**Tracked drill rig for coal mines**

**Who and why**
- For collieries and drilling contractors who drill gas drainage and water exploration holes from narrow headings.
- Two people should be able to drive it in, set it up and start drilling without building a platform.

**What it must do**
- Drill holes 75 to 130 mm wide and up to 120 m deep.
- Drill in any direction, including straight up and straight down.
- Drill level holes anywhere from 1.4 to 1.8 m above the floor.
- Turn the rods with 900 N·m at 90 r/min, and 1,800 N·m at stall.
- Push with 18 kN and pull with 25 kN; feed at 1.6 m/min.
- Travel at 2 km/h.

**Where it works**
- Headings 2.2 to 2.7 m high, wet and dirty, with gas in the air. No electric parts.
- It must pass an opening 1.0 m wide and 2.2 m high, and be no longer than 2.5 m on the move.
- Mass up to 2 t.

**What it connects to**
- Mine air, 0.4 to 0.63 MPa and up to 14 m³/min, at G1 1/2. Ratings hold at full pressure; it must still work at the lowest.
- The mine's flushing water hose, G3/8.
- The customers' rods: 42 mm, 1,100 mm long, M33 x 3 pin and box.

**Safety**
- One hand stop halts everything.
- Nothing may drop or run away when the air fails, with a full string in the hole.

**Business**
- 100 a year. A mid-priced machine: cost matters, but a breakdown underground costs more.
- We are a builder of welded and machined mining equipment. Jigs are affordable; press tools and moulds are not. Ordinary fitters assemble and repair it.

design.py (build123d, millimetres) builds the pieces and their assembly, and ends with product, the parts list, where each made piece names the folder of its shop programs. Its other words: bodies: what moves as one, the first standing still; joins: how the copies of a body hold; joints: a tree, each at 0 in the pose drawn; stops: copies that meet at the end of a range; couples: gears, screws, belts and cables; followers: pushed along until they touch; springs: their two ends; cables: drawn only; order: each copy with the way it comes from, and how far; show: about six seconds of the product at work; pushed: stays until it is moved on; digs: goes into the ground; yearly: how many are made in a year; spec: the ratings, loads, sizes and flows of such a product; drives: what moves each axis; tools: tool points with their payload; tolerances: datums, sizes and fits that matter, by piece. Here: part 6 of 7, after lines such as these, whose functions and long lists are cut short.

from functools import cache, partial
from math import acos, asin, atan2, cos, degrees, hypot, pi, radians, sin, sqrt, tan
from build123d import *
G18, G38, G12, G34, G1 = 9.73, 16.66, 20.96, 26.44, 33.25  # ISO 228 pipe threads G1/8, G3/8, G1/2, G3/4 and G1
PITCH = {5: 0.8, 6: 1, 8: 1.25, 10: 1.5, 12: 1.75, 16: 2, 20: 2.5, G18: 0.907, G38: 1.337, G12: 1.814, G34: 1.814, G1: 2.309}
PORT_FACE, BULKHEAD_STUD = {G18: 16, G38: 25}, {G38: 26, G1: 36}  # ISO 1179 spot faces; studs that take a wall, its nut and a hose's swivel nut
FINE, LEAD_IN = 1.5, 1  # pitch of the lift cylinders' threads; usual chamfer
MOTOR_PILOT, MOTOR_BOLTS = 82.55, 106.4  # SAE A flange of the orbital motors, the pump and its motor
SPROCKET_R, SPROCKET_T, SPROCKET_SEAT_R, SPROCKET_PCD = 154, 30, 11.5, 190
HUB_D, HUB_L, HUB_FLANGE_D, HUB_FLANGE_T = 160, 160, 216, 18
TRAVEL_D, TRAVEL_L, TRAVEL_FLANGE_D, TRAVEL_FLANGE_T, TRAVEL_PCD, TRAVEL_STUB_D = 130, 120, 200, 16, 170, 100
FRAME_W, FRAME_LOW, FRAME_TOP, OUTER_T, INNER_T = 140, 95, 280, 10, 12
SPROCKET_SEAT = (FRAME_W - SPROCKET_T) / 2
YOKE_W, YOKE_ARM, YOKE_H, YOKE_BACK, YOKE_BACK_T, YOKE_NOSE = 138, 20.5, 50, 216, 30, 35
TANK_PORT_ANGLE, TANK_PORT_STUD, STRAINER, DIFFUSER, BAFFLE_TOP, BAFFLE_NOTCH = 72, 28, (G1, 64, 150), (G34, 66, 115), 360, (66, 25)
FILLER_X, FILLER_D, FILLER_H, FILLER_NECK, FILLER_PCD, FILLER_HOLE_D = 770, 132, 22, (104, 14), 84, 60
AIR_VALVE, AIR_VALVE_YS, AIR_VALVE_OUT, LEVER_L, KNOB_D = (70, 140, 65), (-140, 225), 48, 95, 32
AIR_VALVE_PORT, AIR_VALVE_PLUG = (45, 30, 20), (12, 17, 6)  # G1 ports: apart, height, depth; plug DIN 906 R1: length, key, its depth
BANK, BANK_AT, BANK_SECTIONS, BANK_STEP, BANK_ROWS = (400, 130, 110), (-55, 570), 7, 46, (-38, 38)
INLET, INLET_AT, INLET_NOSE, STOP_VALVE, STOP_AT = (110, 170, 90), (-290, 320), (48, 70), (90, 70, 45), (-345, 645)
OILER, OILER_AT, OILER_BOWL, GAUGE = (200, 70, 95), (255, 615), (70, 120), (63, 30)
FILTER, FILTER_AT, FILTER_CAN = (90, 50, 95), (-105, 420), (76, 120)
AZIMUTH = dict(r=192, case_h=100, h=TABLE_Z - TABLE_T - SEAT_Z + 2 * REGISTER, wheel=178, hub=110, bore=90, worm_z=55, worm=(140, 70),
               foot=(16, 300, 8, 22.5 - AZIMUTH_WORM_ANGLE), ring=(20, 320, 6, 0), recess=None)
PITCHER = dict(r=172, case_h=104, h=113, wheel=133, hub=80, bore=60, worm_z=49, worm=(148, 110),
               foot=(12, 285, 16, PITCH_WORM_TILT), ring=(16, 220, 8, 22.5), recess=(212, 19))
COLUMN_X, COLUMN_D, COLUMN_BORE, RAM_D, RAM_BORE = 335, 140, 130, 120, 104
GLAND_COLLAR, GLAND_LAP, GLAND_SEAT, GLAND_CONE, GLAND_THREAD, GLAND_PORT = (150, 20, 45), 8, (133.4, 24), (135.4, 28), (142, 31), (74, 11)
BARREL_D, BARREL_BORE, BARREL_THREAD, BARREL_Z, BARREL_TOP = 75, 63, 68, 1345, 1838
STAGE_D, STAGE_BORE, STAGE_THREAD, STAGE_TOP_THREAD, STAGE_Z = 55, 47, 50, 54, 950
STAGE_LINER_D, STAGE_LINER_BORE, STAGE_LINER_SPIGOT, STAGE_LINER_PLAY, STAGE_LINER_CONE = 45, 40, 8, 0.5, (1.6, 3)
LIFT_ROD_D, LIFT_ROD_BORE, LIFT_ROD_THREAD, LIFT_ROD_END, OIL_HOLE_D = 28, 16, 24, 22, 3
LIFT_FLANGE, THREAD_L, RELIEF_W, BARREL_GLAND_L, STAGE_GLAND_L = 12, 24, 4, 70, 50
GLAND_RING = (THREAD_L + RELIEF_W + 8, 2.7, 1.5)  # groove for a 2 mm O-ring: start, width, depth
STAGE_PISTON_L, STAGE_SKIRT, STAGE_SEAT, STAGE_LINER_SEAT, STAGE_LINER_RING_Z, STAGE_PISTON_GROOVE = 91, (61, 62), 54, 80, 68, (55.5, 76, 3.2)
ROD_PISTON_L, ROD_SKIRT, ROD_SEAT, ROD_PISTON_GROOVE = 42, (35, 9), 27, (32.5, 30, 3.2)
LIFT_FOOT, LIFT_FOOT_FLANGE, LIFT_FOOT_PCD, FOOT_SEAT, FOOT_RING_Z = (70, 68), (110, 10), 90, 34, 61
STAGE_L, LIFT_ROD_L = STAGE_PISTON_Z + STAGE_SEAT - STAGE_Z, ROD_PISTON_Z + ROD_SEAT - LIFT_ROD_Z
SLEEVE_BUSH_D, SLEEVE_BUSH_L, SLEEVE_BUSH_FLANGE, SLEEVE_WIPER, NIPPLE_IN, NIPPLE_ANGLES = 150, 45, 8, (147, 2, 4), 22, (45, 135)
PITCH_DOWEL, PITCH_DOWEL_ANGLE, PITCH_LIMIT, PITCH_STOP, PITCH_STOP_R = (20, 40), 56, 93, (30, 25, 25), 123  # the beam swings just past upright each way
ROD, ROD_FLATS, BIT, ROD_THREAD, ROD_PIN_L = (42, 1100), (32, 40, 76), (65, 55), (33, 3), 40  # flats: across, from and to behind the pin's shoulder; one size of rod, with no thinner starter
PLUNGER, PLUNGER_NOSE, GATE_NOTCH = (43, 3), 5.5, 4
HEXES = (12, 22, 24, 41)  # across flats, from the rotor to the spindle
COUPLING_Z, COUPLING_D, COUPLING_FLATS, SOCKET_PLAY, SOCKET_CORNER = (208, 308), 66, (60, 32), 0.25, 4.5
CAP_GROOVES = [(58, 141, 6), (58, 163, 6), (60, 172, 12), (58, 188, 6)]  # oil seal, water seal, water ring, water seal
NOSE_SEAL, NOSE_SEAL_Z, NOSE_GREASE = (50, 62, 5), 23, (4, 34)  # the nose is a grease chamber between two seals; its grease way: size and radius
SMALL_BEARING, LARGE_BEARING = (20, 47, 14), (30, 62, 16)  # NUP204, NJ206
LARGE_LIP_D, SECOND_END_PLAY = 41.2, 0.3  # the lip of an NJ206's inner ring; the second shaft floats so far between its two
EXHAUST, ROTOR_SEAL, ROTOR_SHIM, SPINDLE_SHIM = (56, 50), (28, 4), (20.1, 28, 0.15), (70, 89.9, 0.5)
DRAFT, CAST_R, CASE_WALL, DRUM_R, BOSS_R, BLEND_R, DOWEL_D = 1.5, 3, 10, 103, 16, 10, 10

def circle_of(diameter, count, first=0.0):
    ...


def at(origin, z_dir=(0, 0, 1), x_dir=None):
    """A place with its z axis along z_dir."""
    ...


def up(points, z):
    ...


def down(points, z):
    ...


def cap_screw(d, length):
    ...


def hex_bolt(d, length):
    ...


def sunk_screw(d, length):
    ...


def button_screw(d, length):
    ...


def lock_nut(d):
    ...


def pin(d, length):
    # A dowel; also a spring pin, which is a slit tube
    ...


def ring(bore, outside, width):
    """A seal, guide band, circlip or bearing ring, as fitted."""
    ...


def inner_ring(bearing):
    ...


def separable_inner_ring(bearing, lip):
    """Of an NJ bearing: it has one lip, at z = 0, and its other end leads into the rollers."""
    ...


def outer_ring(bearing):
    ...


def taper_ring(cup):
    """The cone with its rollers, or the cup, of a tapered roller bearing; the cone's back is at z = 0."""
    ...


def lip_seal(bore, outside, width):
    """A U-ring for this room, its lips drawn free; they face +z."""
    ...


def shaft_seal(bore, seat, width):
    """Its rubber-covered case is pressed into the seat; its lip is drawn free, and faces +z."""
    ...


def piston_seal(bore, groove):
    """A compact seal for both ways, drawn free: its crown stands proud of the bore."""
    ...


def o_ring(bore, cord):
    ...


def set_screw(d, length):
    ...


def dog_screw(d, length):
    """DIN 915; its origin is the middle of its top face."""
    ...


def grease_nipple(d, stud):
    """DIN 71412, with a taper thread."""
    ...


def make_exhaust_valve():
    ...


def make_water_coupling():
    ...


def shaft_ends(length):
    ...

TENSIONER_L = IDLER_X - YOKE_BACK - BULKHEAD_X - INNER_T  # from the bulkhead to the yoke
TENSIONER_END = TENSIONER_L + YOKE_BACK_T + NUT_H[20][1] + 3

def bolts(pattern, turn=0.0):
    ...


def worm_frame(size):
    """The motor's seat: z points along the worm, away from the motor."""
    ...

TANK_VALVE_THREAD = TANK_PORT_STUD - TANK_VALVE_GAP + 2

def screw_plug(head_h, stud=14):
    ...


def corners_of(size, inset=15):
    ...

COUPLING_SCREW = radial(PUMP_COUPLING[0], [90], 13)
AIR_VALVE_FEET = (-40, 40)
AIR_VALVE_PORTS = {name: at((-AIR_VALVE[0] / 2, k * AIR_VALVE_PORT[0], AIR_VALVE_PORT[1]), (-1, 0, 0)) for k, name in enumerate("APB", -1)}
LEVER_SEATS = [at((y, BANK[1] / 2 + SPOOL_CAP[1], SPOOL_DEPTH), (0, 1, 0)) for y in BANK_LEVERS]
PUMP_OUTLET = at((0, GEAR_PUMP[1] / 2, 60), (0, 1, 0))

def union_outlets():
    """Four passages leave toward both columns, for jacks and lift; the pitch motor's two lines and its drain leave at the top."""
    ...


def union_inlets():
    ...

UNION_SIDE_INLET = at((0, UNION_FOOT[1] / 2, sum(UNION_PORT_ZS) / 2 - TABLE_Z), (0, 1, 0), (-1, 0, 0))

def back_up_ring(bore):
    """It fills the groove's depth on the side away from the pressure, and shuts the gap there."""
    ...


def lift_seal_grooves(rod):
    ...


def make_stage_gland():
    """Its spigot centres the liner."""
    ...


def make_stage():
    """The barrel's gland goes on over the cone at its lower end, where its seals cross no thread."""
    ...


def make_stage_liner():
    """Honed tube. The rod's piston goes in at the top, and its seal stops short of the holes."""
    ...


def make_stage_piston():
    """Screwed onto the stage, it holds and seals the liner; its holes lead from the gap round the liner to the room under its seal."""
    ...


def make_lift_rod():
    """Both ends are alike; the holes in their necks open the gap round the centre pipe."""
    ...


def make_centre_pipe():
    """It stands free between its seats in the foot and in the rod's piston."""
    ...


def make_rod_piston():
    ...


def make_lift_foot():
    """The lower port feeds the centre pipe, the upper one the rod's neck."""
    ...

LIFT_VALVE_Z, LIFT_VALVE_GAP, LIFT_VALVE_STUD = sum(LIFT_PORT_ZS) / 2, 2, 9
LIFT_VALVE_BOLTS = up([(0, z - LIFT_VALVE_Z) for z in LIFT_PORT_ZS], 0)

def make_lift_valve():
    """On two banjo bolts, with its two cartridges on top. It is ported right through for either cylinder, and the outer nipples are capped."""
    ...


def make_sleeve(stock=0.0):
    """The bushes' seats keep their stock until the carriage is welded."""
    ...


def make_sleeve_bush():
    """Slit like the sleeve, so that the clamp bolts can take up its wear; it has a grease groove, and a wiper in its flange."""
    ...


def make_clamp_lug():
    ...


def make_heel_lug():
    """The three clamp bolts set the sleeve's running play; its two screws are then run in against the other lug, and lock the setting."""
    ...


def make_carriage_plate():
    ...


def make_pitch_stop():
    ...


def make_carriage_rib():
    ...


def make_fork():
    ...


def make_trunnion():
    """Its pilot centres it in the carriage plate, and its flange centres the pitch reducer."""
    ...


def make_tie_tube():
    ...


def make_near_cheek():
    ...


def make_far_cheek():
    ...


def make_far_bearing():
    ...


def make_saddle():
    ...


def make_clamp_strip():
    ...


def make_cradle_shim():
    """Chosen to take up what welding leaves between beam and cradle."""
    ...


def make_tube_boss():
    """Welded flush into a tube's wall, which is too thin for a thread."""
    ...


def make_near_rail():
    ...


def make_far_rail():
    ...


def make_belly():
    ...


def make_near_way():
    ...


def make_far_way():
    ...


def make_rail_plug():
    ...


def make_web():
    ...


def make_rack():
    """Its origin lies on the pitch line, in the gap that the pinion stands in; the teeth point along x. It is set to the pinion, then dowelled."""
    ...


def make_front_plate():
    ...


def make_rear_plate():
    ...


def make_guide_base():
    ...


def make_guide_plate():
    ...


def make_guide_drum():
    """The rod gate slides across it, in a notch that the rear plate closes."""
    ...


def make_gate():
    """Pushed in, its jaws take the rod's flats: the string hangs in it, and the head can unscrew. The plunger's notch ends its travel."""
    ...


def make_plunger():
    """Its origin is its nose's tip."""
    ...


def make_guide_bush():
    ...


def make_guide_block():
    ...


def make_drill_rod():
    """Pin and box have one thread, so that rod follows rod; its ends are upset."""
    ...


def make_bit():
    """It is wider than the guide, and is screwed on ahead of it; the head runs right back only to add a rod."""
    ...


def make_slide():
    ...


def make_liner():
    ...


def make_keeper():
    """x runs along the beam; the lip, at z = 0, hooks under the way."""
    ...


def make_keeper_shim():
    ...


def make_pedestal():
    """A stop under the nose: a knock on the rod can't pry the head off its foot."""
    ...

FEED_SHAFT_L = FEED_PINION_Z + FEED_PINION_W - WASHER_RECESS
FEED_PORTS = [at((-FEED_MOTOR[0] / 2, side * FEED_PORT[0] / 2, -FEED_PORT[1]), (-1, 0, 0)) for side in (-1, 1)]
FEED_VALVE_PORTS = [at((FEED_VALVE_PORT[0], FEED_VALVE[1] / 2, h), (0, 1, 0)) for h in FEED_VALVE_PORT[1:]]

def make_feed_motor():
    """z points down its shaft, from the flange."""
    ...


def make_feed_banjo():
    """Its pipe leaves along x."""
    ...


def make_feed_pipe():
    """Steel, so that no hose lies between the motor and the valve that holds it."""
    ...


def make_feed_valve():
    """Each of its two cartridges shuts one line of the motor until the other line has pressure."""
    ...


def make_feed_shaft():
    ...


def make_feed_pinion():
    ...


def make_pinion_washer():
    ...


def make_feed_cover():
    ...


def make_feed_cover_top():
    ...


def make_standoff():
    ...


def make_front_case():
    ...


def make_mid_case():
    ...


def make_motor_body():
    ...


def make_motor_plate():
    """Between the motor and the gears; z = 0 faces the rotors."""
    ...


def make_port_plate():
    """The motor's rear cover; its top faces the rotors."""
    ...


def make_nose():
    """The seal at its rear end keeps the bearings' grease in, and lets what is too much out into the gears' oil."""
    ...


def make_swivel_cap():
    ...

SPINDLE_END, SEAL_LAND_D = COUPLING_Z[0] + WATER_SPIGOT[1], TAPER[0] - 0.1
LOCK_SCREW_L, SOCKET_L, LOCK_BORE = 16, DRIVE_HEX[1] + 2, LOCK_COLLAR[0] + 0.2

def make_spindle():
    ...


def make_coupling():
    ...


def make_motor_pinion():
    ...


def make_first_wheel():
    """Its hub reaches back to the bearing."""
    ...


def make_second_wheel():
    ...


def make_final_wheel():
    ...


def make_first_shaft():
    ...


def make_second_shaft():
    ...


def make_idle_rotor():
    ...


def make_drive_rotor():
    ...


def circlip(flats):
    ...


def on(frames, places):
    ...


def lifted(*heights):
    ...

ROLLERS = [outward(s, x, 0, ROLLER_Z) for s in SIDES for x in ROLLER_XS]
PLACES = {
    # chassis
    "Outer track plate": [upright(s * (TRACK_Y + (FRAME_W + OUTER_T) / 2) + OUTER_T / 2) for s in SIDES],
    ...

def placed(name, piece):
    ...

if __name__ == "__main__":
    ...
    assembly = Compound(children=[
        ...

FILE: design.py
        *placed("Barrel back-up ring", back_up_ring(BARREL_BORE - 2 * GLAND_RING[2])),  # Barrel back-up ring
        *placed("Stage wiper", ring(STAGE_D, *lift_seal_grooves(STAGE_D)[0][::2])),  # Stage wiper
        *placed("Stage seal", lip_seal(STAGE_D, *lift_seal_grooves(STAGE_D)[1][::2])),  # Stage seal
        *placed("Lift stage", make_stage()),  # Lift stage
        *placed("Stage liner", make_stage_liner()),  # Stage liner
        *placed("Stage piston", make_stage_piston()),  # Stage piston
        *placed("Stage piston seal", piston_seal(BARREL_BORE, STAGE_PISTON_GROOVE)),  # Stage piston seal
        *placed("Liner O-ring", o_ring(STAGE_LINER_D - 1, 2)),  # Liner O-ring
        *placed("Stage gland", make_stage_gland()),  # Stage gland

        *placed("Stage O-ring", o_ring(STAGE_BORE - 2 * GLAND_RING[2], 2)),  # Stage O-ring
        *placed("Stage back-up ring", back_up_ring(STAGE_BORE - 2 * GLAND_RING[2])),  # Stage back-up ring
        *placed("Rod wiper", ring(LIFT_ROD_D, *lift_seal_grooves(LIFT_ROD_D)[0][::2])),  # Rod wiper
        *placed("Rod seal", lip_seal(LIFT_ROD_D, *lift_seal_grooves(LIFT_ROD_D)[1][::2])),  # Rod seal
        *placed("Lift rod", make_lift_rod()),  # Lift rod
        *placed("Rod piston", make_rod_piston()),  # Rod piston
        *placed("Rod piston seal", piston_seal(STAGE_LINER_BORE, ROD_PISTON_GROOVE)),  # Rod piston seal
        *placed("Centre pipe", make_centre_pipe()),  # Centre pipe
        *placed("Pipe O-ring", o_ring(9.5, 1.5)),  # Pipe O-ring
        *placed("Foot O-ring", o_ring(LIFT_ROD_D - 1, 2)),  # Foot O-ring
        *placed("Foot back-up ring", back_up_ring(LIFT_ROD_D)),  # Foot back-up ring
        *placed("Lift foot", make_lift_foot()),  # Lift foot
        *placed("Lift foot screw", cap_screw(10, 25)),  # Lift foot screw
        *placed("Lift holding valve", make_lift_valve()),  # Lift holding valve
        *placed("Sleeve", make_sleeve()),  # Sleeve
        *placed("Sleeve bush", make_sleeve_bush()),  # Sleeve bush
        *placed("Sleeve wiper", ring(COLUMN_D, *SLEEVE_WIPER[::2])),  # Sleeve wiper
        *placed("Sleeve nipple", grease_nipple(8, 12)),  # Sleeve nipple
        *placed("Clamp lug", make_clamp_lug()),  # Clamp lug
        *placed("Heel lug", make_heel_lug()),  # Heel lug
        *placed("Clamp screw", cap_screw(12, 65)),  # Clamp screw
        *placed("Clamp nut", lock_nut(12)),  # Clamp nut
        *placed("Heel screw", cap_screw(12, 45)),  # Heel screw
        *placed("Carriage plate", make_carriage_plate()),  # Carriage plate
        *placed("Pitch dowel", pin(*PITCH_DOWEL)),  # Pitch dowel
        *placed("Pitch stop", make_pitch_stop()),  # Pitch stop
        *placed("Carriage rib", make_carriage_rib()),  # Carriage rib
        *placed("Lift fork", make_fork()),  # Lift fork
        *placed("Fork screw", sunk_screw(12, 30)),  # Fork screw
        *placed("Trunnion", make_trunnion()),  # Trunnion
        *placed("Trunnion screw", sunk_screw(10, 40)),  # Trunnion screw
        *placed("Tie tube", make_tie_tube()),  # Tie tube
        *placed("Tie bolt", hex_bolt(12, 120)),  # Tie bolt
        *placed("Tie nut", lock_nut(12)),  # Tie nut
        *placed("Near cheek", make_near_cheek()),  # Near cheek
        *placed("Far cheek", make_far_cheek()),  # Far cheek
        *placed("Cradle stop", make_pitch_stop()),  # Cradle stop
        *placed("Saddle", make_saddle()),  # Saddle
        *placed("Cheek bolt", hex_bolt(16, 40)),  # Cheek bolt
        *placed("Far bearing", make_far_bearing()),  # Far bearing
        *placed("Far bearing screw", sunk_screw(10, 20)),  # Far bearing screw
        *placed("Clamp strip", make_clamp_strip()),  # Clamp strip
        *placed("Cradle shim", make_cradle_shim()),  # Cradle shim
        *placed("Side bolt", hex_bolt(12, 35)),  # Side bolt
        *placed("Saddle bolt", hex_bolt(12, 30)),  # Saddle bolt
        *placed("Near rail", make_near_rail()),  # Near rail
        *placed("Far rail", make_far_rail()),  # Far rail
        *placed("Belly tube", make_belly()),  # Belly tube
        *placed("Side boss", make_tube_boss()),  # Side boss
        *placed("Saddle boss", make_tube_boss()),  # Saddle boss
        *placed("Guide boss", make_tube_boss()),  # Guide boss
        *placed("Near way", make_near_way()),  # Near way
        *placed("Far way", make_far_way()),  # Far way
        *placed("Rail plug", make_rail_plug()),  # Rail plug
        *placed("Beam web", make_web()),  # Beam web
        *placed("Rack", make_rack()),  # Rack
        *placed("Rack screw", hex_bolt(12, 30)),  # Rack screw
        *placed("Rack dowel", pin(DOWEL_D, 30)),  # Rack dowel
        *placed("Beam front plate", make_front_plate()),  # Beam front plate
        *placed("Beam rear plate", make_rear_plate()),  # Beam rear plate
        *placed("End plate screw", cap_screw(12, 35)),  # End plate screw
        *placed("Guide base", make_guide_base()),  # Guide base
        *placed("Guide plate", make_guide_plate()),  # Guide plate
        *placed("Guide drum", make_guide_drum()),  # Guide drum
        *placed("Guide stop block", make_guide_block()),  # Guide stop block
        *placed("Guide bush", make_guide_bush()),  # Guide bush
        *placed("Guide bush screw", cap_screw(8, 25)),  # Guide bush screw
        *placed("Gate plunger", make_plunger()),  # Gate plunger
        *placed("Guide screw", cap_screw(12, 45)),  # Guide screw
        *placed("Rod gate", make_gate()),  # Rod gate
        *placed("Slide", make_slide()),  # Slide
        *placed("Slide liner", make_liner()),  # Slide liner
        *placed("Liner screw", sunk_screw(6, 20)),  # Liner screw
        *placed("Slide nipple", grease_nipple(6, 6)),  # Slide nipple
        *placed("Keeper", make_keeper()),  # Keeper
        *placed("Keeper shim", make_keeper_shim()),  # Keeper shim
        *placed("Keeper screw", cap_screw(10, 45)),  # Keeper screw
        *placed("Nose pedestal", make_pedestal()),  # Nose pedestal
        *placed("Head foot screw", sunk_screw(12, 35)),  # Head foot screw
        *placed("Feed motor", make_feed_motor()),  # Feed motor
        *placed("Feed motor shaft", make_feed_shaft()),  # Feed motor shaft
        *placed("Feed motor screw", cap_screw(12, 30)),  # Feed motor screw
        *placed("Feed banjo", make_feed_banjo()),  # Feed banjo
        *placed("Feed pipe", make_feed_pipe()),  # Feed pipe
        *placed("Feed holding valve", make_feed_valve()),  # Feed holding valve
        *placed("Feed valve screw", cap_screw(8, 70)),  # Feed valve screw
        *placed("Feed pinion", make_feed_pinion()),  # Feed pinion
        *placed("Pinion washer", make_pinion_washer()),  # Pinion washer
        *placed("Pinion screw", sunk_screw(8, 20)),  # Pinion screw
        *placed("Feed cover", make_feed_cover()),  # Feed cover
        *placed("Feed cover top", make_feed_cover_top()),  # Feed cover top
        *placed("Cover standoff", make_standoff()),  # Cover standoff
        *placed("Standoff screw", sunk_screw(8, 35)),  # Standoff screw
        *placed("Cover screw", button_screw(8, 16)),  # Cover screw
        *placed("Motor body", make_motor_body()),  # Motor body
        *placed("Motor plate", make_motor_plate()),  # Motor plate
        *placed("Rotor seal", lip_seal(SMALL_BEARING[0], *ROTOR_SEAL)),  # Rotor seal
        *placed("Exhaust valve", make_exhaust_valve()),  # Exhaust valve
        *placed("Port plate", make_port_plate()),  # Port plate
        *placed("Motor screw", cap_screw(10, 180)),  # Motor screw
        *placed("Motor dowel", pin(DOWEL_D, 30)),  # Motor dowel
        *placed("Drive rotor", make_drive_rotor()),  # Drive rotor
        *placed("Idle rotor", make_idle_rotor()),  # Idle rotor
        *placed("Rotor shim", ring(*ROTOR_SHIM)),  # Rotor shim
        *placed("Rotor bearing inner", inner_ring(SMALL_BEARING)),  # Rotor bearing inner
        *placed("Rotor bearing outer", outer_ring(SMALL_BEARING)),  # Rotor bearing outer
        *placed("Motor pinion", make_motor_pinion()),  # Motor pinion
        *placed("Pinion circlip", circlip(HEXES[0])),  # Pinion circlip
        *placed("Middle case", make_mid_case()),  # Middle case
        *placed("Case vent", screw_plug(9, 10)),  # Case vent
        *placed("Oil plug", set_screw(G38, 10)),  # Oil plug
        *placed("Front case", make_front_case()),  # Front case
        *placed("Case screw", cap_screw(10, 110)),  # Case screw
        *placed("Case dowel", pin(DOWEL_D, 100)),  # Case dowel
        *placed("First shaft", make_first_shaft()),  # First shaft
        *placed("First wheel", make_first_wheel()),  # First wheel
        *placed("First bearing inner", inner_ring(SMALL_BEARING)),  # First bearing inner
        *placed("First bearing outer", outer_ring(SMALL_BEARING)),  # First bearing outer
        *placed("Second shaft", make_second_shaft()),  # Second shaft
        *placed("Second wheel", make_second_wheel()),  # Second wheel
        *placed("Second circlip", circlip(HEXES[2])),  # Second circlip
        *placed("Second bearing inner", separable_inner_ring(LARGE_BEARING, LARGE_LIP_D)),  # Second bearing inner
        *placed("Second bearing outer", outer_ring(LARGE_BEARING)),  # Second bearing outer
        *placed("Spindle", make_spindle()),  # Spindle
        *placed("Final wheel", make_final_wheel()),  # Final wheel
        *placed("Spindle circlip", circlip(HEXES[3])),  # Spindle circlip
        *placed("Tail bearing inner", separable_inner_ring(LARGE_BEARING, LARGE_LIP_D)),  # Tail bearing inner
        *placed("Tail bearing outer", outer_ring(LARGE_BEARING)),  # Tail bearing outer
        *placed("Spindle bearing cone", taper_ring(0)),  # Spindle bearing cone
        *placed("Spindle bearing cup", taper_ring(1)),  # Spindle bearing cup
        *placed("Nose", make_nose()),  # Nose
        *placed("Nose seal", shaft_seal(*NOSE_SEAL)),  # Nose seal
        *placed("Nose screw", cap_screw(10, 30)),  # Nose screw
        *placed("Spindle shim", ring(*SPINDLE_SHIM)),  # Spindle shim
        *placed("Swivel cap", make_swivel_cap()),  # Swivel cap
        *placed("Swivel seal", lip_seal(SEAL_LAND_D, *CAP_GROOVES[0][::2])),  # Swivel seal
        *placed("Cap screw", cap_screw(8, 25)),  # Cap screw
        *placed("Head nipple", grease_nipple(6, 6)),  # Head nipple
        *placed("Water coupling", make_water_coupling()),  # Water coupling
        *placed("Rod coupling", make_coupling()),  # Rod coupling
        *placed("Coupling O-ring", o_ring(29, 3)),  # Coupling O-ring
        *placed("Lock screw", dog_screw(12, LOCK_SCREW_L)),  # Lock screw
        *placed("Drill rod", make_drill_rod()),  # Drill rod
        *placed("Drill bit", make_bit()),  # Drill bit
    ])


# ================================================================ product
S235, S355, C45, CRMO, BRONZE, IRON = "mild steel S235", "structural steel S355", "steel C45", "alloy steel 42CrMo4", "phosphor bronze", "ductile iron"
WHITE, BLACK, ORANGE, CROWN_RED, BLUE, RED = "#e6e4e6 paint", "#222224 paint", "#f8401c paint", "#ea4a3c paint", "#1466b4 paint", "#c82430 paint"
CHROME, ZINC, DARK, STEEL, SEAL = "chrome", "zinc steel", "blackened steel", "steel", "#2a62b8 plastic"
TRAVEL_DRIVE = "hydraulic travel motor with planetary gearbox 36:1 and spring brake, 1300 N m"
ROLLER_UNIT = "track roller 68, hardened, oil filled, with metal face seals"
IDLER_UNIT = "track idler 240, hardened, oil filled, with metal face seals"
AZIMUTH_REDUCER = "worm slewing reducer 12 inch, 78:1, self-locking, 7500 N m"
PITCH_REDUCER = "worm slewing reducer 9 inch, 61:1, self-locking, 6500 N m driving, 38700 N m holding"
SLEWING_MOTOR = "orbital hydraulic motor 100 cm3, 190 N m at 14 MPa"
UNION = "hydraulic rotary union, 7 passages G3/8, 25 MPa"
PUMP_MOTOR, PUMP = "pneumatic vane motor, 40 N m at 2000 r/min and 0.63 MPa, with silencer", "hydraulic gear pump 14 cm3, 20 MPa"
FEED_DRIVE = "orbital hydraulic motor 400 cm3 with tapered roller bearings, 865 N m at 16 MPa"


def made(folder, material, finish, **more):
    return {"folder": folder, "material": material, "finish": finish, **more}


def bought(what, finish, **more):
    return {"bought": what, "finish": finish, **more}


def spot(place, x=0, y=0, z=0):
    return [round(v, 3) for v in (place * Pos(x, y, z)).position]


def heading(place, x=0, y=0, z=1):
    return [round(v, 6) for v in (place * Pos(x, y, z)).position - place.position]


def tapped(d, places, depth, pitch=None):
    return [{"male": False, "d": d, "pitch": pitch or PITCH[d], "from": spot(p), "to": spot(p, z=-depth)} for p in places]


def stud(d, z0, z1, pitch=None):
    return [{"male": True, "d": d, "pitch": pitch or PITCH[d], "from": [0, 0, z0], "to": [0, 0, z1]}]


def fine(male, d, z0, z1):
    return [{"male": male, "d": d, "pitch": FINE, "from": [0, 0, z0], "to": [0, 0, z1]}]


def housing_threads(size):
    return tapped(size["foot"][0], down(bolts(size["foot"]), 0), 23) + tapped(12, on([worm_frame(size)], down(circle_of(MOTOR_BOLTS, 2), 0)), 22)


PIECES = {
    "Outer track plate": made("outer_track_plate", S355, BLACK),
    "Inner track plate": made("inner_track_plate", S355, BLACK),
    "Track frame top": made("track_frame_top", S355, BLACK),
    "Track bulkhead": made("track_bulkhead", S355, BLACK),
    "Spring bulkhead": made("spring_bulkhead", S355, BLACK),
    "Yoke guide": made("yoke_guide", S355, BLACK),
    "Carrier skid": made("carrier_skid", S355, BLACK),
    "Frame doubler": made("frame_doubler", S355, BLACK),
    "Cross tube": made("cross_tube", S355, BLACK),
    "Hose tube": made("hose_tube", S355, BLACK),
    "Tube grommet": bought("rubber edge trim for 6 mm plate", "black rubber", material="rubber NBR"),
    "Hose grommet": bought("rubber grommet for a 48 hole in 6 mm plate", "black rubber", material="rubber NBR"),
    "Seat plate": made("seat_plate", S355, BLACK),
    "Lashing clip": bought("weld-on lashing ring 2 t", BLACK, material=S355),
    "Lashing ring": bought("weld-on lashing ring 2 t", RED, material=S355),
    "Frame cover": made("frame_cover", S235, ZINC),
    "Frame cover screw": bought("ISO7380 M6x12", ZINC),
    "Guard strip": made("guard_strip", S355, BLACK),
    "Guard screw": bought("ISO7380 M8x16", DARK),
    "Track": bought("steel track chain, 90 pitch, 36 links with 220 triple-grouser shoes", "#3a322e paint", material=C45),
    "Travel motor": bought(TRAVEL_DRIVE, BLACK, grams=15000, threads=tapped(12, down(circle_of(TRAVEL_PCD, 8), 0), TRAVEL_FLANGE_T)),
    "Travel hub": bought(TRAVEL_DRIVE, "#4a2622 paint", grams=13000, threads=tapped(12, up(circle_of(SPROCKET_PCD, 8), SPROCKET_SEAT), HUB_FLANGE_T)),
    "Travel motor screw": bought("ISO4762 M12x25", DARK),
    "Sprocket": made("sprocket", C45, BLACK),
    "Sprocket screw": bought("ISO4762 M12x45", DARK),
    "Roller": bought(ROLLER_UNIT, BLACK, grams=2000),
    "Roller shaft": bought(ROLLER_UNIT, BLACK, grams=1100, threads=tapped(12, shaft_ends(FRAME_W), 28)),
    "Roller bolt": bought("ISO4017 M12x30", DARK),
    "Idler": bought(IDLER_UNIT, BLACK, grams=19000),
    "Idler shim": bought("shim ring DIN 988 25 x 35, chosen to suit the yoke", STEEL),
    "Idler shaft": bought(IDLER_UNIT, BLACK, grams=780),
    "Idler pin": bought("spring pin ISO 8752 8 x 45", DARK),
    "Idler yoke": made("idler_yoke", S355, BLACK),
    "Track tensioner": bought("grease cylinder track tensioner 60 with spring rod", BLACK, grams=8500,
                                  threads=tapped(16, down([(0, 0)], 0), 26) + stud(20, TENSIONER_END, TENSIONER_L + YOKE_BACK_T - 5)),
    "Recoil spring": made("recoil_spring", "spring steel", BLACK),
    "Tensioner nut": bought("ISO7040 M20", DARK),
    "Tensioner screw": bought("ISO4017 M16x35", DARK),
    "Azimuth housing": bought(AZIMUTH_REDUCER, BLACK, grams=32000, threads=housing_threads(AZIMUTH)),
    "Azimuth ring": bought(AZIMUTH_REDUCER, BLACK, grams=27000, threads=tapped(20, up(bolts(AZIMUTH["ring"]), AZIMUTH["h"]), 36)),
    "Azimuth worm": bought(AZIMUTH_REDUCER, STEEL, grams=2400),
    "Azimuth bolt": bought("ISO4017 M16x40", DARK),
    "Pitch housing": bought(PITCH_REDUCER, WHITE, grams=27000, threads=housing_threads(PITCHER)),
    "Pitch ring": bought(PITCH_REDUCER, WHITE, grams=19000, threads=tapped(16, up(bolts(PITCHER["ring"]), PITCHER["h"]), 36)),
    "Pitch worm": bought(PITCH_REDUCER, STEEL, grams=3300),
    "Pitch housing screw": bought("ISO4762 M12x40", DARK),
    "Slewing motor": bought(SLEWING_MOTOR, "dark grey paint", grams=4400),
    "Slewing motor shaft": bought(SLEWING_MOTOR, STEEL, grams=1500),
    "Slewing motor screw": bought("ISO4762 M12x35", DARK),
    "Union core": bought(UNION, STEEL, grams=12000, threads=tapped(G38, union_inlets() + [UNION_SIDE_INLET], 13)),
    "Core hose end": bought("hose end G3/8 with sealing ring, DN10", ZINC, threads=stud(G38, 0, -12)),
    "Core elbow": bought("swivel elbow G3/8", ZINC, threads=stud(G38, 0, -12)),
    "Deck": made("deck", S235, WHITE),
    "Tank rib": made("tank_rib", S355, WHITE),
    "Console rib": made("console_rib", S355, WHITE),
    "Edge trim": bought("rubber edge trim for 8 mm plate", "black rubber", material="rubber NBR"),
    "Deck grommet": bought("rubber edge trim for 8 mm plate", "black rubber", material="rubber NBR"),
    "Deck bolt": bought("ISO4017 M12x45", ZINC),
    "Dog pin": made("dog_pin", S355, WHITE),
    "Stop dog": made("stop_dog", S355, WHITE),
    "Dog circlip": bought("circlip DIN 471 22 x 1.2", DARK, material="spring steel", flexible=True),
    "Dog block": made("pitch_stop", S355, WHITE),
    "Tank wall": made("tank_wall", S235, WHITE),
    "Tank back": made("tank_back", S235, WHITE),
    "Tank floor": made("tank_floor", S235, WHITE),
    "Tank baffle": made("tank_baffle", S235, WHITE),
    "Tank top": made("tank_top", S235, WHITE),
    "Lid gasket": made("lid_gasket", "rubber NBR", "black rubber"),
    "Tank lid": made("tank_lid", S235, WHITE),
    "Lid screw": bought("ISO7380 M6x12", ZINC),
    "Filler neck": bought("flanged filler breather 130", DARK, grams=350, threads=tapped(6, down(circle_of(FILLER_PCD, 3), 0), 11)),
    "Filler cap": bought("flanged filler breather 130", CHROME, grams=450),
    "Filler screw": bought("ISO4762 M6x12", ZINC),
    "Suction strainer": bought("suction strainer G1, 100 l/min", ZINC, grams=500, threads=stud(G1, 0, -TANK_PORT_STUD)),
    "Return diffuser": bought("return diffuser G3/4", ZINC, grams=400, threads=stud(G34, 0, -TANK_PORT_STUD)),
    "Suction cock": bought("ball cock G1 with hose tail DN25", ZINC, grams=600, threads=tapped(G1, down([(0, 0)], 0), TANK_VALVE_THREAD)),
    "Return check valve": bought("in-line check valve G3/4 with hose tail DN19, 80 l/min, opens at 0.035 MPa", ZINC,
                                 threads=tapped(G34, down([(0, 0)], 0), TANK_VALVE_THREAD)),
    "Drain plug": bought("magnetic drain plug G3/8", ZINC, threads=stud(G38, 0, -14)),
    "Level glass": bought("oil level glass G3/8", "brass", threads=stud(G38, 0, -14)),
    "Tank socket": bought("weld socket G3/8", WHITE, material=S235, threads=tapped(G38, lifted(14), 14)),
    "Console front": made("console_front", S235, WHITE),
    "Console rear": made("console_rear", S235, WHITE),
    "Console skirt": made("console_skirt", S235, WHITE),
    "Console floor": made("console_floor", S235, WHITE),
    "Console post": made("console_post", S235, WHITE),
    "Hood": made("hood", S235, WHITE),
    "Hood screw": bought("ISO7380 M8x12", ZINC),
    "Valve shelf": made("valve_shelf", S235, WHITE),
    "Shelf screw": bought("ISO7380 M8x12", ZINC),
    "Air valve": bought("lever air throttle and reversing valve G1, 1 MPa", BLUE, grams=3200,
                            threads=tapped(8, down([(0, y) for y in AIR_VALVE_FEET], 0), 16) + tapped(10, lifted(AIR_VALVE[2]), 16) + tapped(G1, AIR_VALVE_PORTS.values(), AIR_VALVE_PORT[2])),
    "Air valve screw": bought("ISO4762 M8x20", ZINC),
    "Air valve plug": bought("taper plug DIN 906 R1", ZINC, threads=stud(G1, 0, -AIR_VALVE_PLUG[0])),
    "Valve lever": bought("valve lever M10 with ball knob", RED, grams=130, threads=stud(10, 0, -12)),
    "Valve bank": bought("7-section lever valve bank, 63 l/min, relief 16 MPa, with reducing valves of 3 and 12 MPa on the jack section", BLUE, grams=21000,
                             threads=tapped(8, down(corners_of(BANK), 0), 16) + tapped(10, LEVER_SEATS, 16)),
    "Bank lever": bought("valve lever M10 x 240 with ball knob", BLACK, grams=270, threads=stud(10, 0, -12)),
    "Air inlet": bought("air inlet cock G1 1/2 with pilot-operated venting shut-off valve, 1 MPa", ZINC, grams=5000, threads=tapped(8, down(corners_of(INLET), 0), 16)),
    "Stop valve": bought("latching 3/2 pilot air valve, 1 MPa", ZINC, grams=700, threads=tapped(8, down(corners_of(STOP_VALVE), 0), 16) + tapped(10, down([(0, 0)], 0), 16)),
    "Stop button": bought("palm stop button 60", "red plastic", grams=90, threads=stud(10, 0, -12)),
    "Air filter and lubricator": bought("air filter and lubricator G1 1/2, 14 m3/min", ZINC, grams=5500, threads=tapped(8, down(corners_of(OILER), 0), 16)),
    "Return filter": bought("spin-on return filter G3/4, 10 micron, 70 l/min, with 0.17 MPa bypass", ZINC, grams=1300, threads=tapped(8, down(corners_of(FILTER), 0), 16)),
    "Panel screw": bought("ISO7380 M8x16", ZINC),
    "Pressure gauge": bought("panel pressure gauge 63, long G3/8 stud at the back", CHROME, grams=200, threads=stud(G38, 0, -BULKHEAD_STUD[G38])),
    "Deck elbow": bought("bulkhead elbow G3/8", ZINC, threads=stud(G38, 0, -BULKHEAD_STUD[G38])),
    "Air bulkhead end": bought("bulkhead hose end G1, DN25", ZINC, threads=stud(G1, 0, -BULKHEAD_STUD[G1])),
    "Feed bulkhead end": bought("bulkhead hose end G3/8, DN10", ZINC, threads=stud(G38, 0, -BULKHEAD_STUD[G38])),
    "Air hose end": bought("hose end G1, DN25", ZINC, threads=stud(G1, 0, -18)),
    "Feed hose end": bought("hose end G3/8, DN10", ZINC, threads=stud(G38, 0, -12)),
    "Air bulkhead nut": bought("bulkhead nut G1", ZINC, threads=tapped(G1, lifted(13), 13)),
    "Oil bulkhead nut": bought("bulkhead nut G3/8", ZINC, threads=tapped(G38, lifted(7), 7)),
    "Pump bracket": made("pump_bracket", S235, BLACK),
    "Pump air motor": bought(PUMP_MOTOR, BLUE, grams=11500),
    "Pump motor rotor": bought(PUMP_MOTOR, STEEL, grams=4500),
    "Bell housing": made("bell_housing", IRON, BLACK),
    "Pump coupling": bought("jaw coupling 55, bores 19", STEEL, grams=600, threads=tapped(8, COUPLING_SCREW, 18)),
    "Coupling set screw": bought("set screw ISO 4029 M8x16", DARK, threads=stud(8, 0, 16)),
    "Gear pump": bought(PUMP, "dark grey paint", grams=5200, threads=tapped(G38, [PUMP_OUTLET], 14)),
    "Pump shaft": bought(PUMP, STEEL, grams=520),
    "Pump motor screw": bought("ISO4762 M8x45", DARK),
    "Pump screw": bought("ISO4762 M10x30", DARK),
    "Pump elbow": bought("swivel elbow G3/8", ZINC, threads=stud(G38, 0, -12)),
    "Pump bracket washer": bought("wedge-locking washer pair M10", ZINC),
    "Pump bracket screw": bought("ISO4017 M10x20", ZINC),
    "Turntable": made("turntable", S355, WHITE),
    "Azimuth lug": made("azimuth_lug", S355, WHITE),
    "Turntable bolt": bought("ISO4017 M20x60", DARK),
    "Union housing": bought(UNION, WHITE, grams=10000, threads=tapped(G38, union_outlets(), 13)),
    "Union screw": bought("ISO4762 M10x30", DARK),
    "Union hose end": bought("hose end G3/8 with sealing ring, DN10", ZINC, threads=stud(G38, 0, -12)),
    "Column socket": made("column_socket", S355, WHITE),
    "Socket screw": bought("ISO4017 M16x45", DARK),
    "Jack check valve": bought("pilot-operated check valve with 4 MPa yield valve, on a G3/8 banjo bolt with sealing rings", ZINC, threads=stud(G38, 0, -12)),
    "Jack pipe": made("jack_pipe", S235, ZINC),
    "Column": made("column", S355, CHROME),
    "Column plug": made("column_plug", S355, CHROME),
    "Gland collar": made("gland_collar", S355, CHROME, threads=fine(False, GLAND_THREAD[0], GLAND_COLLAR[2], GLAND_THREAD[1])),
    "Jack gland": made("jack_gland", S355, CHROME, threads=fine(True, GLAND_THREAD[0], GLAND_THREAD[1], GLAND_COLLAR[2] - 3)),
    "Gland O-ring": bought("ORING 128x3", "black rubber", material="rubber NBR"),
    "Gland guide band": bought("phenolic fabric guide strip 10 x 1.5", "brown plastic", material="bakelite", flexible=True),
    "Ram seal": bought("polyurethane rod seal 120 x 130 x 6", SEAL, material="TPU"),
    "Ram wiper": bought("polyurethane wiper 120 x 127 x 4", SEAL, material="TPU"),
    "Gland elbow": bought("banjo elbow G1/8 with sealing rings and cutting ring for 8 mm pipe", ZINC, threads=stud(G18, 0, -7)),
    "Jack piston": made("jack_piston", S355, STEEL),
    "Piston guide band": bought("phenolic fabric guide strip 20 x 1.5", "brown plastic", material="bakelite", flexible=True),
    "Piston seal": bought("polyurethane piston seal 120 x 130 x 8", SEAL, material="TPU"),
    "Stop sleeve": made("stop_sleeve", S355, STEEL),
    "Ram": made("ram", S355, CHROME),
    "Ram head": made("ram_head", S355, CHROME),
    "Crown collar": made("crown_collar", C45, CROWN_RED),
    "Crown pin": bought("spring pin ISO 8752 10 x 160", DARK),
    "Crown": made("crown", C45, CROWN_RED),
    "Crown screw": bought("ISO4762 M10x45", DARK),
    "Crown spike": made("crown_spike", C45, CROWN_RED),
    "Lift barrel": made("lift_barrel", S355, BLUE, threads=fine(False, BARREL_THREAD, 0, THREAD_L)),
    "Barrel cap": made("barrel_cap", S355, BLUE),
    "Bleed plug": bought("taper plug DIN 906 R1/8", ZINC, threads=stud(G18, 0, 8)),
    "Barrel lug": made("barrel_lug", S355, BLUE),
    "Barrel gland": made("barrel_gland", IRON, BLUE, threads=fine(True, BARREL_THREAD, THREAD_L, RELIEF_W)),
    "Barrel O-ring": bought("ORING 60x2", "black rubber", material="rubber NBR"),
    "Barrel back-up ring": bought("scarf-cut PTFE back-up ring 60 x 63 x 1.4", "white plastic", material="PTFE", flexible=True),
    "Stage wiper": bought("polyurethane wiper 55 x 60 x 4", SEAL, material="TPU"),
    "Stage seal": bought("polyurethane rod seal 55 x 61 x 6", SEAL, material="TPU"),
    "Lift stage": made("lift_stage", C45, CHROME,
                           threads=fine(False, STAGE_THREAD, 0, THREAD_L) + fine(True, STAGE_TOP_THREAD, STAGE_L, STAGE_L - THREAD_L + RELIEF_W)),
    "Stage liner": made("stage_liner", S355, STEEL),
    "Stage piston": made("stage_piston", BRONZE, "bronze", threads=fine(False, STAGE_TOP_THREAD, STAGE_SEAT - THREAD_L, STAGE_SEAT - RELIEF_W)),
    "Stage piston seal": bought("polyurethane double-acting piston seal 63 x 55.5 x 3.2", SEAL, material="TPU"),
    "Liner O-ring": bought("ORING 44x2", "black rubber", material="rubber NBR"),
    "Stage gland": made("stage_gland", IRON, BLUE, threads=fine(True, STAGE_THREAD, THREAD_L, RELIEF_W)),
    "Stage O-ring": bought("ORING 44x2", "black rubber", material="rubber NBR"),
    "Stage back-up ring": bought("scarf-cut PTFE back-up ring 44 x 47 x 1.4", "white plastic", material="PTFE", flexible=True),
    "Rod wiper": bought("polyurethane wiper 28 x 33 x 4", SEAL, material="TPU"),
    "Rod seal": bought("polyurethane rod seal 28 x 34 x 6", SEAL, material="TPU"),
    "Lift rod": made("lift_rod", C45, CHROME,
                         threads=fine(True, LIFT_ROD_THREAD, 0, LIFT_ROD_END - RELIEF_W) + fine(True, LIFT_ROD_THREAD, LIFT_ROD_L, LIFT_ROD_L - LIFT_ROD_END + RELIEF_W)),
    "Rod piston": made("rod_piston", BRONZE, "bronze", threads=fine(False, LIFT_ROD_THREAD, ROD_SKIRT[1], ROD_SEAT - RELIEF_W)),
    "Rod piston seal": bought("polyurethane double-acting piston seal 40 x 32.5 x 3.2", SEAL, material="TPU"),
    "Centre pipe": made("centre_pipe", S355, STEEL),
    "Pipe O-ring": bought("ORING 9.5x1.5", "black rubber", material="rubber NBR"),
    "Foot O-ring": bought("ORING 27x2", "black rubber", material="rubber NBR"),
    "Foot back-up ring": bought("scarf-cut PTFE back-up ring 28 x 31 x 1.4", "white plastic", material="PTFE", flexible=True),
    "Lift foot": made("lift_foot", S355, BLUE, threads=fine(False, LIFT_ROD_THREAD, FOOT_SEAT + LIFT_ROD_END - RELIEF_W, FOOT_SEAT + RELIEF_W)),
    "Lift foot screw": bought("ISO4762 M10x25", DARK),
    "Lift holding valve": bought("dual counterbalance valve, 25 l/min, set to 25 MPa, on two G3/8 banjo bolts with sealing rings", ZINC,
                                 threads=[{**thread, "male": True} for thread in tapped(G38, LIFT_VALVE_BOLTS, LIFT_VALVE_STUD)]),
    "Sleeve": made("sleeve", S355, WHITE),
    "Sleeve bush": made("sleeve_bush", BRONZE, "bronze"),
    "Sleeve wiper": bought("polyurethane wiper 140 x 147 x 4", SEAL, material="TPU"),
    "Sleeve nipple": bought("grease nipple DIN 71412 M8, long stud", ZINC, threads=stud(8, 0, -12)),
    "Clamp lug": made("clamp_lug", S355, WHITE),
    "Heel lug": made("heel_lug", S355, WHITE),
    "Clamp screw": bought("ISO4762 M12x65", DARK),
    "Clamp nut": bought("ISO7040 M12", DARK),
    "Heel screw": bought("ISO4762 M12x45", DARK),
    "Carriage plate": made("carriage_plate", S355, WHITE),
    "Pitch dowel": bought("ISO2338 20x40", STEEL),
    "Pitch stop": made("pitch_stop", S355, WHITE),
    "Carriage rib": made("carriage_rib", S355, WHITE),
    "Lift fork": made("lift_fork", S355, WHITE),
    "Fork screw": bought("ISO10642 M12x30", WHITE),
    "Trunnion": made("trunnion", C45, STEEL),
    "Trunnion screw": bought("ISO10642 M10x40", DARK),
    "Tie tube": made("tie_tube", S355, WHITE),
    "Tie bolt": bought("ISO4017 M12x120", DARK),
    "Tie nut": bought("ISO7040 M12", DARK),
    "Near cheek": made("near_cheek", S355, WHITE),
    "Far cheek": made("far_cheek", S355, WHITE),
    "Cradle stop": made("pitch_stop", S355, WHITE),
    "Saddle": made("saddle", S355, WHITE),
    "Cheek bolt": bought("ISO4017 M16x40", DARK),
    "Far bearing": made("far_bearing", BRONZE, "bronze"),
    "Far bearing screw": bought("ISO10642 M10x20", DARK),
    "Clamp strip": made("clamp_strip", S355, WHITE),
    "Cradle shim": made("cradle_shim", "stainless steel 304", STEEL),
    "Side bolt": bought("ISO4017 M12x35", DARK),
    "Saddle bolt": bought("ISO4017 M12x30", DARK),
    "Near rail": made("near_rail", S355, WHITE),
    "Far rail": made("far_rail", S355, WHITE),
    "Belly tube": made("belly_tube", S355, WHITE),
    "Side boss": made("tube_boss", S355, WHITE),
    "Saddle boss": made("tube_boss", S355, WHITE),
    "Guide boss": made("tube_boss", S355, WHITE),
    "Near way": made("near_way", S355, WHITE),
    "Far way": made("far_way", S355, WHITE),
    "Rail plug": made("rail_plug", S355, WHITE),
    "Beam web": made("beam_web", S355, WHITE),
    "Rack": made("rack", CRMO, DARK),
    "Rack screw": bought("ISO4017 M12x30", DARK),
    "Rack dowel": bought("ISO2338 10x30", STEEL),
    "Beam front plate": made("beam_front_plate", S355, WHITE),
    "Beam rear plate": made("beam_rear_plate", S355, WHITE),
    "End plate screw": bought("ISO4762 M12x35", DARK),
    "Guide base": made("guide_base", S355, BLACK),
    "Guide plate": made("guide_plate", S355, BLACK),
    "Guide drum": made("guide_drum", S355, BLACK),
    "Guide stop block": made("guide_stop_block", S355, BLACK),
    "Guide bush": made("guide_bush", C45, DARK),
    "Guide bush screw": bought("ISO4762 M8x25", DARK),
    "Gate plunger": bought("long-stroke spring plunger M12 x 43, 40 N", DARK, threads=stud(12, GATE_NOTCH + PLUNGER[1], GATE_NOTCH + sum(PLUNGER))),
    "Guide screw": bought("ISO4762 M12x45", DARK),
    "Rod gate": made("rod_gate", C45, DARK),
    "Slide": made("slide", S355, ORANGE),
    "Slide liner": made("slide_liner", BRONZE, "bronze"),
    "Liner screw": bought("ISO10642 M6x20", DARK),
    "Slide nipple": bought("grease nipple DIN 71412 M6", ZINC, threads=stud(6, 0, -6)),
    "Keeper": made("keeper", BRONZE, "bronze"),
    "Keeper shim": made("keeper_shim", "stainless steel 304", STEEL),
    "Keeper screw": bought("ISO4762 M10x45", DARK),
    "Nose pedestal": made("nose_pedestal", S355, ORANGE),
    "Head foot screw": bought("ISO10642 M12x35", DARK),

    "Feed motor": bought(FEED_DRIVE, BLACK, grams=8500, threads=tapped(G12, FEED_PORTS, 15)),
    "Feed motor shaft": bought(FEED_DRIVE, STEEL, grams=4600, threads=tapped(8, lifted(FEED_SHAFT_L - 0.5), 20)),
    "Feed motor screw": bought("ISO4762 M12x30", DARK),
    "Feed banjo": bought("banjo elbow G1/2 with sealing rings and cutting ring for 12 mm pipe", ZINC, threads=stud(G12, 0, -12)),
    "Feed pipe": made("feed_pipe", S235, ZINC),
    "Feed holding valve": bought("dual counterbalance valve G3/8, 25 l/min, set to 21 MPa, with cutting rings for 12 mm pipe", ZINC, threads=tapped(G38, FEED_VALVE_PORTS, 14)),
    "Feed valve screw": bought("ISO4762 M8x70", DARK),
    "Feed pinion": made("feed_pinion", CRMO, DARK),
    "Pinion washer": made("pinion_washer", C45, DARK),
    "Pinion screw": bought("ISO10642 M8x20", DARK),
    "Feed cover": made("feed_cover", S235, BLACK),
    "Feed cover top": made("feed_cover_top", S235, BLACK),
    "Cover standoff": made("cover_standoff", S235, ZINC),
    "Standoff screw": bought("ISO10642 M8x35", DARK),
    "Cover screw": bought("ISO7380 M8x16", DARK),
    "Motor body": made("motor_body", "cast iron", ORANGE),
    "Motor plate": made("motor_plate", C45, ORANGE),
    "Rotor seal": bought("FKM pressure shaft seal 20 x 28 x 4", "black rubber", material="rubber FKM"),
    "Exhaust valve": bought("in-line quick-exhaust valve G1 with silencer sleeve", ZINC, grams=550, threads=stud(G1, 0, -18) + tapped(G1, lifted(EXHAUST[1]), 22)),
    "Port plate": made("port_plate", C45, ORANGE),
    "Motor screw": bought("ISO4762 M10x180", DARK),
    "Motor dowel": bought("ISO2338 10x30", STEEL),
    "Drive rotor": made("drive_rotor", CRMO, STEEL),
    "Idle rotor": made("idle_rotor", CRMO, STEEL),
    "Rotor shim": bought("shim ring DIN 988 20 x 28 x 0.15", STEEL),
    "Rotor bearing inner": bought("cylindrical roller bearing NUP204, 20 x 47 x 14", STEEL),
    "Rotor bearing outer": bought("cylindrical roller bearing NUP204, 20 x 47 x 14", STEEL),
    "Motor pinion": made("motor_pinion", CRMO, STEEL),
    "Pinion circlip": bought("circlip DIN 471 10 x 1", DARK, material="spring steel", flexible=True),
    "Middle case": made("middle_case", IRON, ORANGE),
    "Case vent": bought("filler plug R3/8 with 0.5 bar relief vent", ORANGE, threads=stud(G38, 0, -10)),
    "Oil plug": bought("taper plug DIN 906 R3/8", ORANGE, threads=stud(G38, 0, 10)),
    "Front case": made("front_case", IRON, ORANGE),
    "Case screw": bought("ISO4762 M10x110", DARK),
    "Case dowel": bought("ISO2338 10x100", STEEL),
    "First shaft": made("first_shaft", CRMO, STEEL),
    "First wheel": made("first_wheel", CRMO, STEEL),
    "First bearing inner": bought("cylindrical roller bearing NUP204, 20 x 47 x 14", STEEL),
    "First bearing outer": bought("cylindrical roller bearing NUP204, 20 x 47 x 14", STEEL),
    "Second shaft": made("second_shaft", CRMO, STEEL),
    "Second wheel": made("second_wheel", CRMO, STEEL),
    "Second circlip": bought("circlip DIN 471 22 x 1.2", DARK, material="spring steel", flexible=True),
    "Second bearing inner": bought("cylindrical roller bearing NJ206, 30 x 62 x 16", STEEL),
    "Second bearing outer": bought("cylindrical roller bearing NJ206, 30 x 62 x 16", STEEL),
    "Spindle": made("spindle", CRMO, CHROME),
    "Final wheel": made("final_wheel", CRMO, STEEL),
    "Spindle circlip": bought("circlip DIN 471 40 x 1.75", DARK, material="spring steel", flexible=True),
    "Tail bearing inner": bought("cylindrical roller bearing NJ206, 30 x 62 x 16", STEEL),
    "Tail bearing outer": bought("cylindrical roller bearing NJ206, 30 x 62 x 16", STEEL),
    "Spindle bearing cone": bought("tapered roller bearing 30210, 50 x 90 x 22", STEEL),
    "Spindle bearing cup": bought("tapered roller bearing 30210, 50 x 90 x 22", STEEL),
    "Nose": made("nose", IRON, ORANGE),
    "Nose seal": bought("NBR shaft seal 50 x 62 x 5", "black rubber", material="rubber NBR"),
    "Nose screw": bought("ISO4762 M10x30", ORANGE),
    "Spindle shim": bought("shim ring DIN 988 70 x 90, chosen for 0.05 of end play", STEEL),
    "Swivel cap": made("swivel_cap", "stainless steel 304", ORANGE),
    "Swivel seal": bought("polyurethane rotary seal 50 x 58 x 6", SEAL, material="TPU"),
    "Cap screw": bought("ISO4762 M8x25", ORANGE),
    "Head nipple": bought("grease nipple DIN 71412 M6", ZINC, threads=stud(6, 0, -6)),
    "Water coupling": bought("water quick coupling G3/8 with dust cap", DARK, threads=stud(G38, 0, -8)),
    "Rod coupling": made("rod_coupling", CRMO, DARK, threads=tapped(ROD_THREAD[0], lifted(COUPLING_Z[1]), ROD_PIN_L + 2, ROD_THREAD[1])),
    "Coupling O-ring": bought("ORING 29x3", "black rubber", material="rubber NBR"),
    "Lock screw": bought("dog-point set screw DIN 915 M12x16", DARK, threads=stud(12, 0, -10)),
    "Drill rod": bought("hollow drill rod 42 x 1100, pin and box M33 x 3, with spanner flats", DARK, material=CRMO,
                       threads=stud(ROD_THREAD[0], 0, -ROD_PIN_L, ROD_THREAD[1]) + tapped(ROD_THREAD[0], lifted(ROD[1]), ROD_PIN_L + 4, ROD_THREAD[1])),
    "Drill bit": bought("three-wing PDC coal bit 65, pin M33 x 3", DARK, material=CRMO, threads=stud(ROD_THREAD[0], 0, -ROD_PIN_L, ROD_THREAD[1])),
}


def every(*names):
    return [f"{name}-{k + 1}" for name in names for k in range(len(PLACES[name]))]


def share(k, parts, *names):
    """The k-th of equal shares of these pieces' copies: those of one track, roller or column."""
    return [copy for name in names for copies in [every(name)] for copy in copies[k * len(copies) // parts:(k + 1) * len(copies) // parts]]


def names_from(first, last):
    names = list(PLACES)
    return names[names.index(first):names.index(last) + 1]


def place_of(copy):
    name, _, number = copy.rpartition("-")
    return PLACES[name][int(number) - 1]


TRACKS, POSTS = ("near", "far"), ("rear", "front")
RAM_PIECES, STAGE_PIECES = names_from("Jack piston", "Crown spike"), names_from("Lift stage", "Rod seal")
BODIES = {
    **{f"{side} sprocket": share(k, 2, "Travel hub", "Sprocket", "Sprocket screw") for k, side in enumerate(TRACKS)},
    **{f"{side} yoke": share(k, 2, "Idler yoke", "Idler shaft", "Idler pin", "Idler shim", "Recoil spring") for k, side in enumerate(TRACKS)},
    **{f"{side} idler": share(k, 2, "Idler") for k, side in enumerate(TRACKS)},
    **{f"roller {k + 1}": share(k, len(ROLLERS), "Roller") for k in range(len(ROLLERS))},
    "pump shaft": every("Pump motor rotor", "Pump coupling", "Coupling set screw", "Pump shaft"),
    "stop dog": every("Stop dog"),
    "azimuth worm": ["Azimuth worm-1", "Slewing motor shaft-1"],
    "turret": every("Azimuth ring", *names_from("Turntable", "Gland elbow"), *names_from("Lift rod", "Lift holding valve")),
    **{f"{side} ram": share(k, 2, *RAM_PIECES) for k, side in enumerate(POSTS)},
    "carriage": every(*names_from("Lift barrel", "Stage seal"), *names_from("Sleeve", "Tie nut"), "Pitch housing", "Pitch housing screw") + share(1, 2, "Slewing motor", "Slewing motor screw"),
    **{f"{side} stage": share(k, 2, *STAGE_PIECES) for k, side in enumerate(POSTS)},
    "pitch worm": ["Pitch worm-1", "Slewing motor shaft-2"],
    "beam": every("Pitch ring", *names_from("Near cheek", "Guide screw")),
    "gate": every("Rod gate"),
    "feed pinion": every("Feed motor shaft", "Feed pinion", "Pinion washer", "Pinion screw"),
    "drive rotor": every("Drive rotor", "Motor pinion", "Pinion circlip") + share(0, 2, "Rotor bearing inner", "Rotor shim"),
    "idle rotor": every("Idle rotor") + share(1, 2, "Rotor bearing inner", "Rotor shim"),
    "first shaft": every("First shaft", "First wheel", "First bearing inner"),
    "second shaft": every("Second shaft", "Second wheel", "Second circlip", "Second bearing inner"),
    "spindle": every("Spindle", "Final wheel", "Spindle circlip", "Tail bearing inner", "Spindle bearing cone", *names_from("Rod coupling", "Drill bit")),
}
BODIES["head"] = [copy for copy in every(*names_from("Slide", "Water coupling")) if not any(copy in body for body in BODIES.values())] + every("Air hose end", "Feed hose end")


def joined(how, first, second, parts=1):
    """Within each share, every copy of the first piece to every copy of the second."""
    return [[a, b, how] for k in range(parts) for a in share(k, parts, first) for b in share(k, parts, second)]


JOINS = [
    *[join for plate in ("Outer track plate", "Inner track plate") for piece in ("Track frame top", "Track bulkhead", "Spring bulkhead") for join in joined("weld", piece, plate, 2)],
    *[[guide, plate, "weld"] for k, plate in enumerate(("Outer track plate-1", "Inner track plate-1", "Inner track plate-2", "Outer track plate-2")) for guide in share(k, 4, "Yoke guide")],
    *joined("weld", "Track bulkhead", "Track frame top", 2), *joined("weld", "Spring bulkhead", "Track frame top", 2),
    *joined("press", "Idler pin", "Idler yoke", 2), *joined("weld", "Frame doubler", "Outer track plate", 2), *joined("weld", "Carrier skid", "Track frame top", 2), *joined("weld", "Lashing clip", "Outer track plate", 2),
    *[join for tube in ("Cross tube", "Hose tube") for plate in ("Inner track plate", "Seat plate") for join in joined("weld", tube, plate)], *joined("weld", "Seat plate", "Inner track plate"),
    *[join for piece in ("Tank rib", "Console rib", "Dog pin", "Dog block", "Tank wall", "Tank back", "Tank floor", "Tank baffle", "Console front", "Console skirt", "Console floor") for join in joined("weld", piece, "Deck")],
    *[join for piece in ("Tank back", "Tank floor", "Tank baffle", "Tank top") for join in joined("weld", piece, "Tank wall")], *joined("weld", "Tank top", "Tank back"), *joined("weld", "Tank baffle", "Tank floor"),
    *[join for piece in ("Console rear", "Console front", "Console floor") for join in joined("weld", piece, "Console skirt")], *joined("weld", "Console floor", "Console rear"),
    *[[post, wall, "weld"] for k, wall in enumerate(("Console rear-1", "Console front-1")) for post in share(k, 2, "Console post")],
    ["Tank socket-1", "Tank floor-1", "weld"], ["Tank socket-2", "Tank wall-1", "weld"],
    *joined("weld", "Azimuth lug", "Turntable"), *joined("weld", "Column socket", "Turntable"), *joined("weld", "Gland collar", "Column", 2), *joined("weld", "Column plug", "Column", 2), *joined("weld", "Jack piston", "Ram", 2), *joined("weld", "Ram head", "Ram", 2),
    *joined("rests", "Stop sleeve", "Jack piston", 2), *joined("press", "Crown spike", "Crown", 2), *joined("press", "Crown pin", "Crown collar", 2), *joined("crimp", "Jack pipe", "Jack check valve", 2), *joined("crimp", "Jack pipe", "Gland elbow", 2),
    *joined("weld", "Barrel cap", "Lift barrel", 2), *joined("weld", "Barrel lug", "Lift barrel", 2),
    *[join for piece in ("Clamp lug", "Heel lug", "Carriage rib", "Lift fork") for join in joined("weld", piece, "Sleeve", 2)],
    *joined("weld", "Carriage rib", "Carriage plate", 2), *[[block, "Carriage plate-1", "weld"] for block in every("Pitch stop")], ["Pitch dowel-1", "Carriage plate-2", "press"],
    *joined("weld", "Near cheek", "Saddle"), *joined("weld", "Far cheek", "Saddle"), *joined("weld", "Cradle stop", "Far cheek"),
    *[[piece, rail, "weld"] for k, rail in enumerate(("Far rail-1", "Near rail-1")) for piece in share(k, 2, "Belly tube", "Side boss", "Guide boss") + every("Rail plug")[k::2] + ["Beam web-1"]],
    *joined("weld", "Near way", "Near rail"), *joined("weld", "Far way", "Far rail"), *joined("weld", "Saddle boss", "Belly tube", 2), *joined("press", "Rack dowel", "Rack"),
    *joined("weld", "Guide plate", "Guide base"), *joined("weld", "Guide drum", "Guide plate"), *joined("weld", "Guide stop block", "Guide base"),
    *joined("weld", "Feed cover", "Feed cover top"), *joined("crimp", "Feed pipe", "Feed banjo", 2), *joined("crimp", "Feed pipe", "Feed holding valve"),
    *[[inner, shaft, "press"] for k, shaft in enumerate(("Drive rotor-1", "Idle rotor-1")) for inner in share(k, 2, "Rotor bearing inner")],
    *joined("press", "First bearing inner", "First shaft"), *joined("press", "Second bearing inner", "Second shaft"), *joined("press", "Spindle bearing cone", "Spindle"), *joined("press", "Nose seal", "Nose"),
    *joined("press", "Tail bearing inner", "Spindle"), *joined("press", "Motor dowel", "Motor body"), *joined("press", "Case dowel", "Middle case"),
    *[[f"{gear}-1", f"{shaft}-1", "press"] for gear, shaft in (("Motor pinion", "Drive rotor"), ("First wheel", "First shaft"), ("Second wheel", "Second shaft"), ("Final wheel", "Spindle"))],
]


def hinge(name, on_body, moves, place, **more):
    return {"name": name, "type": "hinge", "on": on_body, "moves": moves, "at": spot(place), "axis": heading(place), **more}


def slide(name, on_body, moves, place, low, high):
    return {"name": name, "type": "slide", "on": on_body, "moves": moves, "at": spot(place), "axis": heading(place), "range": [low, high]}


def axle(place):
    return at(place.position, (0, 1, 0))
